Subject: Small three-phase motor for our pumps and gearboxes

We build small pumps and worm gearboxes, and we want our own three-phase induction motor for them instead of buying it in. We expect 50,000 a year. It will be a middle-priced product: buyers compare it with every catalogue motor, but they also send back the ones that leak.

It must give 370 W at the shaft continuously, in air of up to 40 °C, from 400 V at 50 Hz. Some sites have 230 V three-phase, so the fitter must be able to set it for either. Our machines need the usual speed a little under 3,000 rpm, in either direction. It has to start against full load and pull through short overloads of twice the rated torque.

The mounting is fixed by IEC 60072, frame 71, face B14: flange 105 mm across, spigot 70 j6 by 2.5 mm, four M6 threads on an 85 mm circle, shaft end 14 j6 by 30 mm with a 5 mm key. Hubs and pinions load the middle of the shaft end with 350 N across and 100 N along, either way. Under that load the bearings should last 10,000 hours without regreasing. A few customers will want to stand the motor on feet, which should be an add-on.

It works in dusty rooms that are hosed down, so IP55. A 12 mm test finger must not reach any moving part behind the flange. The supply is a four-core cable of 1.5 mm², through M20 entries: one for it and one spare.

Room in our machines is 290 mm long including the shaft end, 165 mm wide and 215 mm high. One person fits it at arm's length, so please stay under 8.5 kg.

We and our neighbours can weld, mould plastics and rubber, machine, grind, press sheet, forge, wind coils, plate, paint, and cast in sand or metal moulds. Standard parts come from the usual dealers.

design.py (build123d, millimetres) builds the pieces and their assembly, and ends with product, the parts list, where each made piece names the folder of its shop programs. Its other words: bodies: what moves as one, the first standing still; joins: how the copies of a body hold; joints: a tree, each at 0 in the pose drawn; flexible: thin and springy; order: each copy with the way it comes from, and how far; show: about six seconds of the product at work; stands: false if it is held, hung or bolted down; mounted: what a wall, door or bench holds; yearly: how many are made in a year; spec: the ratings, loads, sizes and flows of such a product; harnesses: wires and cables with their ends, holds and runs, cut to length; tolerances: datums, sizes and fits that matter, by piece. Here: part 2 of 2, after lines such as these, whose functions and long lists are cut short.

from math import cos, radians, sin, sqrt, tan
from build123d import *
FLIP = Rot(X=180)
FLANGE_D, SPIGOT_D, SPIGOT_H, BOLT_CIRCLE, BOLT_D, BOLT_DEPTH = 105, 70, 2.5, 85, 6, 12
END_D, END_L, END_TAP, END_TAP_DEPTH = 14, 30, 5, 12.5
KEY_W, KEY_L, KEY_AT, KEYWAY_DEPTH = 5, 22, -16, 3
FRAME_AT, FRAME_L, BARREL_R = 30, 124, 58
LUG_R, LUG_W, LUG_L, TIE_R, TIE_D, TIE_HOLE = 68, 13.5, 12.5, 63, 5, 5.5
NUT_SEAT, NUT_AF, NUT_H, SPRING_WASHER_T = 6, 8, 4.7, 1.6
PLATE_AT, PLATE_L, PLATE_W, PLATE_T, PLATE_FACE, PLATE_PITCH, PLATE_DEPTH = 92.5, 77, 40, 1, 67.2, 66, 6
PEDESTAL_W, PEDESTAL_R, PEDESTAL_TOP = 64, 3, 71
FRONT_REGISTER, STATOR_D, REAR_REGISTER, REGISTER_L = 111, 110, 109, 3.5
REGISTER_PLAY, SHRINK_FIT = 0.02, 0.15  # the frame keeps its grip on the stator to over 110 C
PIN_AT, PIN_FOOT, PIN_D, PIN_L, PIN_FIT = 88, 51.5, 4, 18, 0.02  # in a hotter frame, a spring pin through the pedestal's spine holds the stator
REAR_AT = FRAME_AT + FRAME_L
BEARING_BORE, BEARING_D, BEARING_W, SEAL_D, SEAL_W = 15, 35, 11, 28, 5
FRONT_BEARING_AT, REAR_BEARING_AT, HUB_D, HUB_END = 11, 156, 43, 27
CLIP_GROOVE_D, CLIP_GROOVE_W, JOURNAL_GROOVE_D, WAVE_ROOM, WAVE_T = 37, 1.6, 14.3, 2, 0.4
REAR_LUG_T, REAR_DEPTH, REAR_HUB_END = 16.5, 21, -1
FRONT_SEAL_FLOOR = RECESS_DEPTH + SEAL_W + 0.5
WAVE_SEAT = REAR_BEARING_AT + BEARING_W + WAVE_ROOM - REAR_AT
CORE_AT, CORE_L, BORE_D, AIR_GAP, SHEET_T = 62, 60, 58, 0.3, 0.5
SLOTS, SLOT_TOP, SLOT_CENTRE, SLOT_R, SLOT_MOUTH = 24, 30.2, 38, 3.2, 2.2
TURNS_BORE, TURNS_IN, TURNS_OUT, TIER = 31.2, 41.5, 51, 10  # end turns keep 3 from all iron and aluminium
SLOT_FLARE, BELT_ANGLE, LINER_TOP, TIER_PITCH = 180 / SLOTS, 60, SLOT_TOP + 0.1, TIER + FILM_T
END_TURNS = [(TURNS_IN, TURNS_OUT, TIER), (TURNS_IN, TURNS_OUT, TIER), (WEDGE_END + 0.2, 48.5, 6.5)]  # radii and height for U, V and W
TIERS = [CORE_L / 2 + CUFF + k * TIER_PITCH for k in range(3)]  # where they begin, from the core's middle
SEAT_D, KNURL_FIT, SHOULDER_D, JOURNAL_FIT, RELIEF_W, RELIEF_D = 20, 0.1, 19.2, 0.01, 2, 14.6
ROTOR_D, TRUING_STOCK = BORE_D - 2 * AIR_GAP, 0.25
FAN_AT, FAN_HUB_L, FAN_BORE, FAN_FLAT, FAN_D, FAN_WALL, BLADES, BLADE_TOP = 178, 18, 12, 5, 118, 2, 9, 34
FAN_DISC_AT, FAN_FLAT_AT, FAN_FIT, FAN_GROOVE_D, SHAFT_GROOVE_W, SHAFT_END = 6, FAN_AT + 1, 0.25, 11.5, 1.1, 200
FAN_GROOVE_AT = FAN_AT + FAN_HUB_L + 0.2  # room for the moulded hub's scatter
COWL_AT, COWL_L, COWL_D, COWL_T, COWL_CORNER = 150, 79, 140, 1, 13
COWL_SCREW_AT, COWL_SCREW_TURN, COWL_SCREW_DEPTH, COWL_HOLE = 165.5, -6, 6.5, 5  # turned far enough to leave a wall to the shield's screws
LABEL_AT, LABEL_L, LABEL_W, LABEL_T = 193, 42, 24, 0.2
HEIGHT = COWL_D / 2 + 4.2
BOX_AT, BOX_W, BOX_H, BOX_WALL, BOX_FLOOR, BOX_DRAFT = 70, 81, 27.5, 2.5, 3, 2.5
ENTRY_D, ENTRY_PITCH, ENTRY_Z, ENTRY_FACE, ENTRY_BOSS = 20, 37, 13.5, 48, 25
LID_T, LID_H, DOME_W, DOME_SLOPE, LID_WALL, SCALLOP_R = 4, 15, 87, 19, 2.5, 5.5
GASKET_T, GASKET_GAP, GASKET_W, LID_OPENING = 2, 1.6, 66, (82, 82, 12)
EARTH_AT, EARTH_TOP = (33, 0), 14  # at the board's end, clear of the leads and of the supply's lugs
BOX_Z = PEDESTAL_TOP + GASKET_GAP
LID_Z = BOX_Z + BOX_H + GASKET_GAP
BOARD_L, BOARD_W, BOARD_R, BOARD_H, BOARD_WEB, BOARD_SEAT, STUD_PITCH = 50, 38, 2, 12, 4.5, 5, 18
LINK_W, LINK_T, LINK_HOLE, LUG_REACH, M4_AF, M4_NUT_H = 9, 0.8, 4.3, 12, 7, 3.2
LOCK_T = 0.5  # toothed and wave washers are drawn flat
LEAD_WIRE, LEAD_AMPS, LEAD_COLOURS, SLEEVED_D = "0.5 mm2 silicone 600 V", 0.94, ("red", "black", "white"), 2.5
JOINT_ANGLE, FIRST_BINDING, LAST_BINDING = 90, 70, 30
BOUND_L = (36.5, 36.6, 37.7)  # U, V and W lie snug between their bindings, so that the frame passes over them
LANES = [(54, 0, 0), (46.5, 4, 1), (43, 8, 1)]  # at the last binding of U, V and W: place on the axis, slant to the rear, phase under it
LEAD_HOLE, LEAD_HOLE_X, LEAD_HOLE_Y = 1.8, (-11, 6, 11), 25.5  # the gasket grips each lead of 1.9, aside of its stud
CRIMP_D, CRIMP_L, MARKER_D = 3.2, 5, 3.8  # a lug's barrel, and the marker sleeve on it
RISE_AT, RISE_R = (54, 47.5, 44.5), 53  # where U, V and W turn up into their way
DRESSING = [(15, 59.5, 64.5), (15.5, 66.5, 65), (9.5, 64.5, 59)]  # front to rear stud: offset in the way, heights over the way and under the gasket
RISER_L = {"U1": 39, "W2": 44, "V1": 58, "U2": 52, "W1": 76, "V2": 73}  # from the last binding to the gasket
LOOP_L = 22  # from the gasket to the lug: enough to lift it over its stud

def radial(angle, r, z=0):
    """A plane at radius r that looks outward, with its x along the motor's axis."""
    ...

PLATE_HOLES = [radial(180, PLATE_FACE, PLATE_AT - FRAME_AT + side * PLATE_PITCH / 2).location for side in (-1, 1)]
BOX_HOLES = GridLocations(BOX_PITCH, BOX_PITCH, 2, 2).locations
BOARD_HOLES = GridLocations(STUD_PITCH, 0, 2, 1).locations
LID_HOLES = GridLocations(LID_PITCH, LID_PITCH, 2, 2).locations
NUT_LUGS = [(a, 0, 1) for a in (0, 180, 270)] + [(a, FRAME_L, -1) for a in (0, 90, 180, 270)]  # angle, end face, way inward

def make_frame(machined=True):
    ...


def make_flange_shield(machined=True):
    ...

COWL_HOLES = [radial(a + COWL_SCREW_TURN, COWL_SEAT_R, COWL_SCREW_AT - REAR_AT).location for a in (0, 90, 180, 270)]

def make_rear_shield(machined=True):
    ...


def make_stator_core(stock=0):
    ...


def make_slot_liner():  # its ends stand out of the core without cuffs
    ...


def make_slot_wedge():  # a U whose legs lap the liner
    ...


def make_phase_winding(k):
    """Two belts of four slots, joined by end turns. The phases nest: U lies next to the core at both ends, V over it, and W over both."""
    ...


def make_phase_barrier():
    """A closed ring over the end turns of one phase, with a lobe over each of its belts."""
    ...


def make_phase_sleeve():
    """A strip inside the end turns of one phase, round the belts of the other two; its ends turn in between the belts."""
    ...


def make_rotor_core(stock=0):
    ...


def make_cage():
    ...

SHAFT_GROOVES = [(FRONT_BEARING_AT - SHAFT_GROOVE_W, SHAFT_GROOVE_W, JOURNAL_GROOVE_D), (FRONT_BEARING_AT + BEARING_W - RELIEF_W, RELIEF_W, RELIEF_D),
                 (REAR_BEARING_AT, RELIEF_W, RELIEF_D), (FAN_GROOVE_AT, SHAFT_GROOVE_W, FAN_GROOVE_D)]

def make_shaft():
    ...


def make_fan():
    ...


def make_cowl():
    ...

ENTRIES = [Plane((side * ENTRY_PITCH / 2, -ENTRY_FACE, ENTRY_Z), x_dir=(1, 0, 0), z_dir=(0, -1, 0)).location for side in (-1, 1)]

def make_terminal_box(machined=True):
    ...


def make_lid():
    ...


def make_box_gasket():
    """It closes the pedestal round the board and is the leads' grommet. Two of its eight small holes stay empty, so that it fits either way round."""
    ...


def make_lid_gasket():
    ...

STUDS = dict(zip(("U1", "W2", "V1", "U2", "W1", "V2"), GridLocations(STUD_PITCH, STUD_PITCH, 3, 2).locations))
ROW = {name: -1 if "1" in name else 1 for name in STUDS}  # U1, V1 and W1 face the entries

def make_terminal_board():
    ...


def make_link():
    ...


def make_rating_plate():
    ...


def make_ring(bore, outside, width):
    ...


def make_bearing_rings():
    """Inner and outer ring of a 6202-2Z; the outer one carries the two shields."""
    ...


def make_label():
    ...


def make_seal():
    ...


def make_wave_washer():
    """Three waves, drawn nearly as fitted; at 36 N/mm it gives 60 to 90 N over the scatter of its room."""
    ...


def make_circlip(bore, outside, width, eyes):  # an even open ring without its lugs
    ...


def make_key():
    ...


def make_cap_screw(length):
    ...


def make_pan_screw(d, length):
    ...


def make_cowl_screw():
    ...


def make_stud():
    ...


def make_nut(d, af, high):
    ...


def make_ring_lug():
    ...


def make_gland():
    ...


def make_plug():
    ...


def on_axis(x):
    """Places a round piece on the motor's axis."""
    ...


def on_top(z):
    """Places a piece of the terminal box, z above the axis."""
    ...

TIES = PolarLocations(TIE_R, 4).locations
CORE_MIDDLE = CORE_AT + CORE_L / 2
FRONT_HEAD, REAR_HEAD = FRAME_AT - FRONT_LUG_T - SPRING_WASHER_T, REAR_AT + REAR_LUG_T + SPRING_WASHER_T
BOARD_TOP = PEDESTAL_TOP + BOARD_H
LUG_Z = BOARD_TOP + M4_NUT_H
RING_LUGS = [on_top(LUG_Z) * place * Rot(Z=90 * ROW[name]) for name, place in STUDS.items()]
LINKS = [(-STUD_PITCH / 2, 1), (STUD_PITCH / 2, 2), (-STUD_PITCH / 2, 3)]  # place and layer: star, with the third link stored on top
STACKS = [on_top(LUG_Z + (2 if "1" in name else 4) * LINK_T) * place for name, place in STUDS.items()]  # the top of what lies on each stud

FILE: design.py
BOX_SEATS = [on_top(BOX_Z + BOX_FLOOR) * hole for hole in BOX_HOLES]
BOARD_SEATS = [on_top(PEDESTAL_TOP + BOARD_SEAT) * hole for hole in BOARD_HOLES]
EARTH_SEAT = on_top(BOX_Z + EARTH_TOP) * Pos(*EARTH_AT)
LID_SEATS = [on_top(LID_Z + LID_T) * hole for hole in LID_HOLES]
LOCKED = Pos(0, 0, LOCK_T)
WASHERS = [("U1", 1), ("V1", 1), ("W1", 1), ("V2", 1), ("W2", 2), ("V2", 3)]  # stud and layer

if __name__ == "__main__":
    liner, wedge, barrier, sleeve, link = make_slot_liner(), make_slot_wedge(), make_phase_barrier(), make_phase_sleeve(), make_link()
    inner_ring, outer_ring = make_bearing_rings()
    seal, stud, lug, cowl_screw = make_seal(), make_stud(), make_ring_lug(), make_cowl_screw()
    front_screw, rear_screw, box_screw, plate_screw = make_cap_screw(22), make_cap_screw(30), make_pan_screw(4, 12), make_pan_screw(3, 6)
    spring_washer, washer = make_ring(5.1, 8.8, SPRING_WASHER_T), make_ring(LINK_HOLE, LINK_W, LINK_T)  # spring washers lie flat and closed
    toothed, waved, marker = make_ring(LINK_HOLE, 8, LOCK_T), make_ring(LINK_HOLE, LINK_W, LOCK_T), make_ring(CRIMP_D - 0.2, MARKER_D, CRIMP_L)
    tie_nut, stud_nut = make_nut(TIE_D, NUT_AF, NUT_H), make_nut(4, M4_AF, M4_NUT_H)
    phases = [on_axis(CORE_MIDDLE) * Rot(Z=120 * k) for k in range(3)]
    slots = [place * Rot(Z=belt + (2 * n - 3) * SLOT_FLARE) for place in phases for belt in (0, 180) for n in range(4)]
    tiers = [phases[k] * end * Pos(0, 0, TIERS[k]) for k in (0, 1) for end in (FLIP, Pos())]  # the end turns of U and V, front and rear
    assembly = Compound(children=[
        on_axis(FRAME_AT) * make_frame(),  # Frame-1
        on_axis(0) * make_flange_shield(),  # Flange shield-1
        on_axis(REAR_AT) * make_rear_shield(),  # Rear shield-1
        *[on_axis(FRONT_HEAD) * tie * FLIP * front_screw for tie in TIES],  # Front screw
        *[on_axis(REAR_HEAD) * tie * rear_screw for tie in TIES],  # Rear screw
        *[on_axis(x) * tie * spring_washer for x in (FRONT_HEAD, REAR_HEAD - SPRING_WASHER_T) for tie in TIES],  # Spring washer
        *[on_axis(FRAME_AT + end + way * (NUT_SEAT + NUT_H / 2) - NUT_H / 2) * Rot(Z=a) * Pos(TIE_R, 0) * tie_nut for a, end, way in NUT_LUGS],  # Shield nut
        on_axis(CORE_AT) * Rot(Z=SLOT_FLARE) * make_stator_core(),  # Stator core-1
        on_axis(0) * radial(90, PIN_FOOT, PIN_AT).location * make_ring(2.4, PIN_D + PIN_FIT, PIN_L),  # Stator pin-1
        *[place * liner for place in slots],  # Slot liner
        *[place * wedge for place in slots],  # Slot wedge
        phases[0] * make_phase_winding(0),  # Phase winding U-1
        phases[1] * make_phase_winding(1),  # Phase winding V-1
        phases[2] * make_phase_winding(2),  # Phase winding W-1
        *[tier * Rot(Z=a) * sleeve for tier in tiers for a in (0, 180)],  # Phase sleeve
        *[tier * Pos(0, 0, TIER) * barrier for tier in tiers],  # Phase barrier
        on_axis(0) * make_shaft(),  # Shaft-1
        on_axis(0) * radial(90, END_D / 2 - KEYWAY_DEPTH, KEY_AT).location * make_key(),  # Key-1
        on_axis(CORE_AT) * make_rotor_core(),  # Rotor core-1
        on_axis(CORE_AT) * make_cage(),  # Cage-1
        *[on_axis(x) * inner_ring for x in (FRONT_BEARING_AT, REAR_BEARING_AT)],  # Bearing inner ring
        *[on_axis(x) * outer_ring for x in (FRONT_BEARING_AT, REAR_BEARING_AT)],  # Bearing outer ring
        on_axis(FRONT_BEARING_AT + BEARING_W) * make_circlip(30.4, CLIP_GROOVE_D, 1.5, 8),  # Bearing circlip-1
        on_axis(FRONT_BEARING_AT - 1) * make_circlip(JOURNAL_GROOVE_D, 18.7, 1, 1.5),  # Shaft circlip-1
        on_axis(REAR_BEARING_AT + BEARING_W) * make_wave_washer(),  # Wave washer-1
        on_axis(FRONT_SEAL_FLOOR - SEAL_W) * seal,  # Shaft seal-1
        on_axis(REAR_AT + REAR_DEPTH) * FLIP * seal,  # Shaft seal-2
        on_axis(FAN_AT) * make_fan(),  # Fan-1
        on_axis(FAN_GROOVE_AT) * Rot(Z=180) * make_circlip(FAN_GROOVE_D, 15.5, 1, 1.5),  # Fan circlip-1
        on_axis(COWL_AT) * make_cowl(),  # Cowl-1
        *[on_axis(REAR_AT) * hole * Pos(0, 0, COWL_T) * cowl_screw for hole in COWL_HOLES],  # Cowl screw
        on_axis(LABEL_AT) * make_label(),  # Label-1
        on_axis(0) * radial(180, PLATE_FACE, PLATE_AT).location * make_rating_plate(),  # Rating plate-1
        *[on_axis(FRAME_AT) * hole * Pos(0, 0, PLATE_T) * plate_screw for hole in PLATE_HOLES],  # Plate screw, thread lock
        on_top(PEDESTAL_TOP + (GASKET_GAP - GASKET_T) / 2) * make_box_gasket(),  # Box gasket-1
        on_top(BOX_Z) * make_terminal_box(),  # Terminal box-1
        *[seat * toothed for seat in [*BOX_SEATS, EARTH_SEAT, *LID_SEATS]],  # Toothed washer
        *[seat * LOCKED * box_screw for seat in BOX_SEATS],  # Box screw
        on_top(PEDESTAL_TOP) * make_terminal_board(),  # Terminal board-1
        *[seat * waved for seat in BOARD_SEATS],  # Board washer
        *[seat * LOCKED * box_screw for seat in BOARD_SEATS],  # Board screw
        *[on_top(BOARD_TOP - BOARD_WEB) * place * FLIP * stud for place in STUDS.values()],  # Terminal stud
        *[on_top(BOARD_TOP) * place * stud_nut for place in STUDS.values()],  # Stud nut
        *[place * lug for place in RING_LUGS],  # Ring lug
        *[place * Plane.YZ.offset(LUG_REACH - CRIMP_L).location * marker for place in RING_LUGS],  # Marker sleeve
        *[on_top(LUG_Z + layer * LINK_T) * Pos(x, STUD_PITCH / 2) * link for x, layer in LINKS],  # Link
        *[on_top(LUG_Z + layer * LINK_T) * STUDS[name] * washer for name, layer in WASHERS],  # Terminal washer
        *[stack * waved for stack in STACKS],  # Terminal spring washer
        *[stack * LOCKED * stud_nut for stack in STACKS],  # Terminal nut
        EARTH_SEAT * LOCKED * washer,  # Earth washer-1
        EARTH_SEAT * LOCKED * Pos(0, 0, LINK_T) * make_pan_screw(4, 8),  # Earth screw-1
        on_top(LID_Z - (GASKET_GAP + GASKET_T) / 2) * make_lid_gasket(),  # Lid gasket-1
        on_top(LID_Z) * make_lid(),  # Lid-1
        *[seat * LOCKED * box_screw for seat in LID_SEATS],  # Lid screw
        on_top(BOX_Z) * ENTRIES[0] * Rot(Z=20) * make_plug(),  # Blanking plug-1
        on_top(BOX_Z) * ENTRIES[1] * Rot(Z=20) * make_gland(),  # Cable gland-1
    ])


def copies(name, count, first=1):
    return [f"{name}-{k}" for k in range(first, first + count)]


def thread(d, pitch, length):
    return [{"male": True, "d": d, "pitch": pitch, "from": [0, 0, 0], "to": [0, 0, -length]}]


def on_turns(x, k, angle, slant=0):
    """The place of a sleeved lead on the end turns of phase k, and its way up round them."""
    r, a, side = END_TURNS[k][1] + SLEEVED_D / 2, radians(angle), 1 if angle > 0 else -1
    return [x, r * sin(a), HEIGHT + r * cos(a)], [tan(radians(slant)), -side * cos(a), side * sin(a)]


def stator_leads():
    """Each lead is welded to its phase, bound twice to the end turns with glass tape, and rises through frame and gasket to the lug on its stud."""
    ends, holds, runs, wires = {}, {}, [], []
    for n, name in enumerate(STUDS):
        k, side, column = "UVW".index(name[0]), ROW[name], n // 2
        (_, outer, high), (lane, slant, under), (y, over_way, under_gasket) = END_TURNS[k], LANES[k], DRESSING[column]
        x, r = CORE_MIDDLE - TIERS[k] - high / 2, outer + SLEEVED_D / 2
        joint, first, last, grip = (f"{name} {place}" for place in ("joint", "first binding", "last binding", "gasket"))
        at, out = on_turns(x, k, side * JOINT_ANGLE)
        ends[joint] = {"on": PHASES[k], "by": "weld", "at": at, "out": out}
        ends[name] = {"on": f"Terminal stud-{n + 1}", "drawn": f"Ring lug-{n + 1}", "by": "ring M4", "after": f"@lug {name}", "fitted_in_place": True,
                      "at": list((RING_LUGS[n] * Pos(LUG_REACH, 0)).position), "out": [0, side, 0], "keyed": f"marker sleeve {name}"}
        for hold, place, phase, angle in ((first, x, k, FIRST_BINDING), (last, lane, under, LAST_BINDING)):
            at, along = on_turns(place, phase, side * angle, slant * (hold == last))
            holds[hold] = {"by": "tape", "on": PHASES[phase], "at": at, "along": along}
        rise, hole = (RISE_AT[k], side * y), (BOX_AT + LEAD_HOLE_X[column], side * LEAD_HOLE_Y)
        holds[grip] = {"by": "Box gasket-1", "after": "Box gasket-1", "at": [*hole, HEIGHT + PEDESTAL_TOP + GASKET_GAP / 2], "along": ABOVE}
        tail = round(r * radians(JOINT_ANGLE - FIRST_BINDING) - 1, 1)
        way = [[*rise, HEIGHT + sqrt(RISE_R**2 - y**2)], [*rise, HEIGHT + over_way], [*hole, HEIGHT + under_gasket]]
        runs += [{"via": [joint, tail, first, BOUND_L[k], last], "cover": "yellow sleeve"},
                 {"via": [last, RISER_L[name], *way, grip], "cover": "yellow sleeve", "dressed": True}, [grip, LOOP_L, name]]
        wires.append([name, f"{joint}.1", f"{name}.1", f"{LEAD_WIRE} {LEAD_COLOURS[k]}", LEAD_AMPS])
    return {"name": "Stator leads", "after": f"Slot wedge-{SLOTS}", "ends": ends, "holds": holds, "runs": runs, "wires": wires}


BLUE = "#1348b4 paint"
PHASES = [f"Phase winding {name}-1" for name in "UVW"]
SEALED = "non-setting sealant on the register; screws to 5 Nm"
FRONT, REAR, ABOVE, NEAR = [-1, 0, 0], [1, 0, 0], [0, 0, 1], [0, -1, 0]
OUTWARD = {a: [0, cos(radians(a)), sin(radians(a))] for a in range(COWL_SCREW_TURN, 360)}


def put(names, way, travel, **words):
    return {"put": [names] if isinstance(names, str) else names, "from": way, "travel": travel, **words}


def wind(k):
    """One phase is drawn in with its eight wedges, and film is laid on it before the next."""
    steps = [{"put": [PHASES[k]], "in_place": "wound"}, put(copies("Slot wedge", 8, 8 * k + 1), FRONT, 100)]
    for n, way in enumerate((FRONT, REAR) if k < 2 else (), 2 * k):
        steps += [put(copies("Phase sleeve", 2, 2 * n + 1), way, 15), put(f"Phase barrier-{n + 1}", way, 15)]
    return steps


product = {
    "name": "Three-phase induction motor, IEC 71 B14",
    "yearly": 50000,
    "pieces": {
        # Each casting is painted with its fits and earth lands masked; the shields' screws and the lid gasket's edge are blue to match
        "Frame": {"folder": "frame", "material": "aluminium A380", "finish": BLUE},
        "Flange shield": {"folder": "flange_shield", "material": "aluminium A380", "finish": BLUE},  # the flange's face stays bare
        "Rear shield": {"folder": "rear_shield", "material": "aluminium A380", "finish": BLUE},
        "Stator core": {"folder": "stator_core", "material": "electrical steel M400-50A", "finish": "steel"},
        "Slot liner": {"folder": "slot_liner", "material": "polyester film", "finish": "white plastic"},
        "Slot wedge": {"folder": "slot_wedge", "material": "PET", "finish": "white plastic"},
        **{f"Phase winding {name}": {"folder": f"phase_winding_{name.lower()}", "material": "copper winding", "finish": "copper"} for name in "UVW"},
        "Phase sleeve": {"folder": "phase_sleeve", "material": "polyester film", "finish": "white plastic"},
        "Phase barrier": {"folder": "phase_barrier", "material": "polyester film", "finish": "white plastic"},
        "Shaft": {"folder": "shaft", "material": "steel C45", "finish": "steel"},
        "Rotor core": {"folder": "rotor_core", "material": "electrical steel M400-50A", "finish": "steel"},
        "Cage": {"folder": "cage", "material": "aluminium A380", "finish": "aluminium"},
        "Fan": {"folder": "fan", "material": "PP", "finish": "white plastic"},
        "Cowl": {"folder": "cowl", "material": "steel DC01", "finish": BLUE},
        "Terminal box": {"folder": "terminal_box", "material": "aluminium A380", "finish": BLUE},  # bare inside, on its pads and on the earth boss
        "Lid": {"folder": "lid", "material": "aluminium A380", "finish": BLUE},
        "Box gasket": {"folder": "box_gasket", "material": "rubber EPDM", "finish": "black rubber"},
        "Lid gasket": {"folder": "lid_gasket", "material": "rubber EPDM", "finish": "#0f3a94 rubber"},
        "Terminal board": {"folder": "terminal_board", "material": "BMC", "finish": "#2a7f9e plastic"},
        "Link": {"folder": "link", "material": "brass C260", "finish": "brass"},
        "Rating plate": {"folder": "rating_plate", "material": "aluminium 5052-H32", "finish": "aluminium"},
        **{f"Bearing {ring} ring": {"bought": "ball bearing 6202-2Z C3, greased for life", "material": "bearing steel 100Cr6", "finish": "steel"} for ring in ("inner", "outer")},
        "Bearing circlip": {"bought": "circlip DIN 472 35 x 1.5", "material": "spring steel", "finish": "blackened steel", "flexible": True},
        "Shaft circlip": {"bought": "circlip DIN 471 15 x 1", "material": "spring steel", "finish": "blackened steel", "flexible": True},
        "Fan circlip": {"bought": "circlip DIN 471 12 x 1", "material": "spring steel", "finish": "blackened steel", "flexible": True},
        "Wave washer": {"bought": "wave spring washer 34.5 x 28 x 0.4, 4.2 free, 80 N at 2", "material": "spring steel", "finish": "blackened steel", "flexible": True},
        "Shaft seal": {"bought": "radial lip seal 15 x 28 x 5 NBR", "material": "rubber NBR", "finish": "black rubber"},
        "Key": {"bought": "parallel key DIN 6885 A 5 x 5 x 22", "material": "steel C45", "finish": "steel"},
        "Stator pin": {"bought": "slotted spring pin ISO 8752 4 x 18", "material": "spring steel", "finish": "blackened steel"},  # drawn without its slot
        "Front screw": {"bought": "ISO4762 M5x22", "finish": BLUE},
        "Rear screw": {"bought": "ISO4762 M5x30", "finish": BLUE},
        "Spring washer": {"bought": "spring lock washer DIN 7980 M5", "material": "spring steel", "finish": BLUE},
        "Shield nut": {"bought": "ISO4032 M5", "finish": BLUE},
        "Cowl screw": {"bought": "serrated hexagon flange screw M4 x 6, cross recess", "material": "steel", "finish": "zinc steel", "threads": thread(4, 0.7, 6)},
        "Plate screw, thread lock": {"bought": "ISO7045 M3x6", "finish": "stainless steel"},
        "Box screw": {"bought": "ISO7045 M4x12"},
        "Board screw": {"bought": "ISO7045 M4x12"},
        "Board washer": {"bought": "DIN137 M4"},
        "Lid screw": {"bought": "ISO7045 M4x12", "finish": "stainless steel"},
        "Earth screw": {"bought": "ISO7045 M4x8"},
        "Earth washer": {"bought": "ISO7089 M4"},
        # The teeth lock each screw and bite into the casting under it
        "Toothed washer": {"bought": "toothed lock washer DIN 6797 A 4.3", "material": "stainless steel 304", "finish": "stainless steel"},
        "Terminal stud": {"bought": "ISO4017 M4x16", "material": "brass", "finish": "brass"},
        "Stud nut": {"bought": "ISO4032 M4", "material": "brass", "finish": "brass"},
        "Terminal nut": {"bought": "ISO4032 M4", "material": "brass", "finish": "brass"},
        "Terminal washer": {"bought": "ISO7089 M4", "material": "brass", "finish": "brass"},
        "Terminal spring washer": {"bought": "DIN137 M4"},
        "Ring lug": {"bought": "crimp ring terminal DIN 46234 4-1", "material": "copper", "finish": "tin"},
        "Marker sleeve": {"bought": "push-on marker sleeve 3 x 5", "material": "silicone", "finish": "white plastic"},
        "Cable gland": {"bought": "cable gland M20 x 1.5 IP68, for cable 6 to 12", "material": "PA6", "finish": "black plastic", "threads": thread(ENTRY_D, 1.5, 8)},
        "Blanking plug": {"bought": "blanking plug M20 x 1.5 with seal", "material": "PA6", "finish": "black plastic", "threads": thread(ENTRY_D, 1.5, 8)},
        "Label": {"bought": "self-adhesive oval label 42 x 24", "material": "polyester film", "finish": "#6fd0ee plastic"},
    },
    "bodies": {"stator": ["Frame-1"], "rotor": ["Shaft-1", "Key-1", "Rotor core-1", "Cage-1", "Fan-1", "Fan circlip-1", "Shaft circlip-1", *copies("Bearing inner ring", 2)]},
    "joins": [
        ["Stator core-1", "Frame-1", "press"],  # the frame is heated and shrunk on
        ["Stator pin-1", "Frame-1", "press"],
        ["Stator pin-1", "Stator core-1", "press"],
        ["Rotor core-1", "Shaft-1", "press"],
        ["Cage-1", "Rotor core-1", "overmould"],
        ["Key-1", "Shaft-1", "press"],
        ["Fan-1", "Shaft-1", "press"],
        *[[ring, "Shaft-1", "press"] for ring in copies("Bearing inner ring", 2)],
        ["Shaft seal-1", "Flange shield-1", "press"],
        ["Shaft seal-2", "Rear shield-1", "press"],
        *[[marker, lug, "press"] for marker, lug in zip(copies("Marker sleeve", 6), copies("Ring lug", 6))],
        ["Label-1", "Cowl-1", "glue"],
        *[[liner, "Stator core-1", "glue"] for liner in copies("Slot liner", SLOTS)],
        *[[wedge, liner, "glue"] for wedge, liner in zip(copies("Slot wedge", SLOTS), copies("Slot liner", SLOTS))],
        *[[phase, f"Slot liner-{8 * k + 1}", "glue"] for k, phase in enumerate(PHASES)],
        *[[film, PHASES[k], "glue"] for k in (0, 1) for film in copies("Phase sleeve", 4, 4 * k + 1) + copies("Phase barrier", 2, 2 * k + 1)],
    ],
    "joints": [{"name": "shaft", "type": "hinge", "on": "stator", "moves": "rotor", "at": [0, 0, HEIGHT], "axis": [1, 0, 0]}],
    "harnesses": [stator_leads()],  # the supply cable, three lines and earth, is the installer's
    "order": [
        {"group": "stator", "steps": [
            {"put": ["Stator core-1"]},
            put(copies("Slot liner", SLOTS), FRONT, 70),
            *wind(0), *wind(1), *wind(2)]},
        {"group": "rotor", "steps": [
            {"put": ["Rotor core-1"]},
            put("Cage-1", FRONT, 80),  # it is cast in place through the core
            put("Shaft-1", FRONT, 175, note="pressed to the fixture's stop; then the core is ground true to the journals and the rotor is balanced"),
            put(["Bearing inner ring-2", "Bearing outer ring-2"], REAR, 50)]},
        {"group": "drive end", "steps": [
            {"put": ["Flange shield-1"]},
            put(["Bearing inner ring-1", "Bearing outer ring-1"], REAR, 30),
            put("Bearing circlip-1", REAR, 20),
            put("@rotor", REAR, 70),
            put("Shaft circlip-1", FRONT, 45)]},
        {"group": "fan end", "steps": [
            {"put": ["Rear shield-1"]},
            put("Shaft seal-2", FRONT, 30),
            put("Wave washer-1", FRONT, 25, note="grease holds it in the seat")]},
        {"group": "terminals", "steps": [
            {"put": ["Terminal board-1"]},
            put(copies("Terminal stud", 6), [0, 0, -1], 25),
            put(copies("Stud nut", 6), ABOVE, 15)]},
        {"put": ["Frame-1"]},
        put("@stator", FRONT, 125, note="the frame is heated to 180 C; the leads trail without lugs, and are hooked up through their ways once it is cool"),
        put("Stator pin-1", ABOVE, 25, note="its hole is drilled through the cool frame into the core, with the leads' ways covered, before the leads are hooked up"),
        *[put(f"Shield nut-{k + 1}", OUTWARD[a], 15) for k, (a, end, way) in enumerate(NUT_LUGS)],
        put("@drive end", FRONT, 180, note=SEALED),
        put(copies("Spring washer", 4), FRONT, 30),
        put(copies("Front screw", 4), FRONT, 50),
        put("@fan end", REAR, 55, note=SEALED),
        put(copies("Spring washer", 4, 5), REAR, 35),
        put(copies("Rear screw", 4), REAR, 60),
        put("Shaft seal-1", FRONT, 45),
        put("Fan-1", REAR, 30),
        put("Fan circlip-1", REAR, 15),
        put("Cowl-1", REAR, 65),
        *[put(f"Cowl screw-{k + 1}", OUTWARD[90 * k + COWL_SCREW_TURN], 12) for k in range(4)],
        put("Key-1", ABOVE, 10),
        put("Box gasket-1", ABOVE, 40, note="each lead is threaded through its hole, up to the end of its sleeve"),
        *[{"group": f"lug {name}", "steps": [
            {"put": [f"Ring lug-{n}"], "note": "crimped on its lead, with the marker threaded on first"},
            put(f"Marker sleeve-{n}", [0, ROW[name], 0], 6)]} for n, name in enumerate(STUDS, 1)],
        put("Terminal box-1", ABOVE, 40, note="the leads stand up through its window"),
        put(copies("Toothed washer", 4), ABOVE, 30),
        put(copies("Box screw", 4), ABOVE, 45, note="1.5 Nm, down onto the bare pads"),
        put("@terminals", ABOVE, 35, note="between the two rows of leads"),
        put(copies("Board washer", 2), ABOVE, 30),
        put(copies("Board screw", 2), ABOVE, 40),
        *[put(f"@lug {name}", ABOVE, 10) for name in STUDS],
        *[put([f"Link-{k + 1}", *[f"Terminal washer-{n + 1}" for n, (_, layer) in enumerate(WASHERS) if layer == k + 1]], ABOVE, 20) for k in range(3)],
        put(copies("Terminal spring washer", 6), ABOVE, 20),
        put(copies("Terminal nut", 6), ABOVE, 20, note="1.2 Nm"),
        put("Toothed washer-5", ABOVE, 20),
        put("Earth washer-1", ABOVE, 20),
        put("Earth screw-1", ABOVE, 25),
        put("Lid gasket-1", ABOVE, 10),
        put("Lid-1", ABOVE, 10),
        put(copies("Toothed washer", 4, 6), ABOVE, 15),
        put(copies("Lid screw", 4), ABOVE, 25, note="1.5 Nm, down onto the lid's stops"),
        put(["Cable gland-1", "Blanking plug-1"], NEAR, 15),
        put("Rating plate-1", NEAR, 15),
        put(copies("Plate screw, thread lock", 2), NEAR, 15),
        put("Label-1", ABOVE, 15),
    ],
    "show": [{"move": {"shaft": 360}, "seconds": 2}, {"move": {"shaft": 2160}, "seconds": 4, "steady": True}],
    "tolerances": {
        # The four placed lengths between the bearings hold the wave washer's room to 1.7 to 2.55
        "Shaft": {"general": "ISO 2768-mK", "datums": [[BEARING_BORE / 2 + 1, 0, FRONT_BEARING_AT + BEARING_W], [(BEARING_BORE + JOURNAL_FIT) / 2, 0, FRONT_BEARING_AT + 4]], "features": [
            {"at": [END_D / 2, 0, -END_L / 2], "size": [-0.003, 0.008], "ra": 0.8},
            *[{"at": [(BEARING_BORE + JOURNAL_FIT) / 2, 0, z + BEARING_W / 2], "size": "h5", "ra": 0.4} for z in (FRONT_BEARING_AT, REAR_BEARING_AT)],
            {"at": [BEARING_BORE / 2 + 1, 0, REAR_BEARING_AT], "place": 0.1},
            {"at": [JOURNAL_GROOVE_D / 2 + 0.2, 0, FRONT_BEARING_AT - SHAFT_GROOVE_W], "place": 0.05},
            {"at": [0, END_D / 2 - KEYWAY_DEPTH / 2, KEY_AT - KEY_L / 2], "size": "JS9"},  # P9 on the key's width
            {"at": [(SEAT_D + KNURL_FIT) / 2, 0, CORE_MIDDLE], "size": "js9", "position": 0.05},
            {"at": [FAN_BORE / 2, 0, FAN_AT + FAN_HUB_L / 2], "size": "js8"},
            *[{"at": [d / 2, 0, z + width / 2], "size": "h11"} for z, width, d in SHAFT_GROOVES[::3]]]},
        "Flange shield": {"general": "ISO 2768-mK", "datums": [[BARREL_R - 1, 0, FRAME_AT], [(FRONT_REGISTER - REGISTER_PLAY) / 2, 0, FRAME_AT + REGISTER_L / 2]], "features": [
            {"at": [SPIGOT_D / 2, 0, -SPIGOT_H / 2], "size": [-0.007, 0.012], "ra": 1.6},
            {"at": [(FRONT_REGISTER - REGISTER_PLAY) / 2, 0, FRAME_AT + REGISTER_L / 2], "size": [-0.005, 0.02], "ra": 1.6},
            {"at": [BEARING_D / 2, 0, FRONT_BEARING_AT + BEARING_W / 2], "size": "H7", "position": 0.025, "ra": 1.6},
            {"at": [BEARING_D / 2 - 1, 0, FRONT_BEARING_AT], "place": 0.05},
            {"at": [CLIP_GROOVE_D / 2, 0, FRONT_BEARING_AT + BEARING_W + CLIP_GROOVE_W / 2], "size": "H12"},
            {"at": [SEAL_D / 2, 0, FRONT_SEAL_FLOOR - SEAL_W / 2], "size": "H8", "ra": 1.6}]},
        "Rear shield": {"general": "ISO 2768-mK", "datums": [[BARREL_R - 1, 0, 0], [(REAR_REGISTER - REGISTER_PLAY) / 2, 0, -REGISTER_L / 2]], "features": [
            {"at": [(REAR_REGISTER - REGISTER_PLAY) / 2, 0, -REGISTER_L / 2], "size": [-0.005, 0.02], "ra": 1.6},
            {"at": [BEARING_D / 2, 0, WAVE_SEAT / 2], "size": "H7", "position": 0.025, "ra": 1.6},
            {"at": [BEARING_D / 2 - 1, 0, WAVE_SEAT], "place": 0.05},
            {"at": [SEAL_D / 2, 0, REAR_DEPTH - SEAL_W / 2], "size": "H8", "ra": 1.6}]},
        "Frame": {"general": "ISO 2768-mK", "datums": [[BARREL_R - 1, 0, 0], [STATOR_D / 2, 0, FRAME_L / 2]], "features": [
            *[{"at": [d / 2, 0, z], "size": "H7", "ra": 1.6} for d, z in ((FRONT_REGISTER, 2), (STATOR_D, FRAME_L / 2), (REAR_REGISTER, FRAME_L - 2))],
            {"at": [BARREL_R - 1, 0, FRAME_L], "place": 0.1}]},
        "Stator core": {"features": [
            {"at": [(STATOR_D + SHRINK_FIT) / 2, 0, CORE_L / 2], "size": "js6"},
            {"at": [0, 0, CORE_L / 2], "d": BORE_D, "size": "JS10"}]},
        "Rotor core": {"features": [{"at": [ROTOR_D / 2, 0, CORE_L / 2], "size": "js7", "position": 0.02}]},
        "Fan": {"features": [{"at": [(FAN_BORE - FAN_FIT) / 2, 0, FAN_HUB_L / 2], "size": [-0.07, 0.07]}]},
    },
    "stands": False,
    "mounted": ["Flange shield-1"],
    "spec": {
        # The watts are the shaft's, from about 500 drawn. Fuses and overload relay are the installer's. The torque is a little over breakdown.
        "volts": 400, "watts": 370, "rpm": 2800, "ip": 55, "size": [259, 148, 191], "grams": 7450,
        "mates": [["Flange shield-1", "IEC 71 B14 motor"], ["Shaft-1", "keyed shaft 14", [0, 0, HEIGHT], FRONT]],
        "loads": [{"joint": "shaft", "newton_metres": 4.5}, {"on": "Shaft-1", "newtons": 350, "way": [0, 0, -1], "at": [-END_L / 2, 0, HEIGHT]}],
    },
}
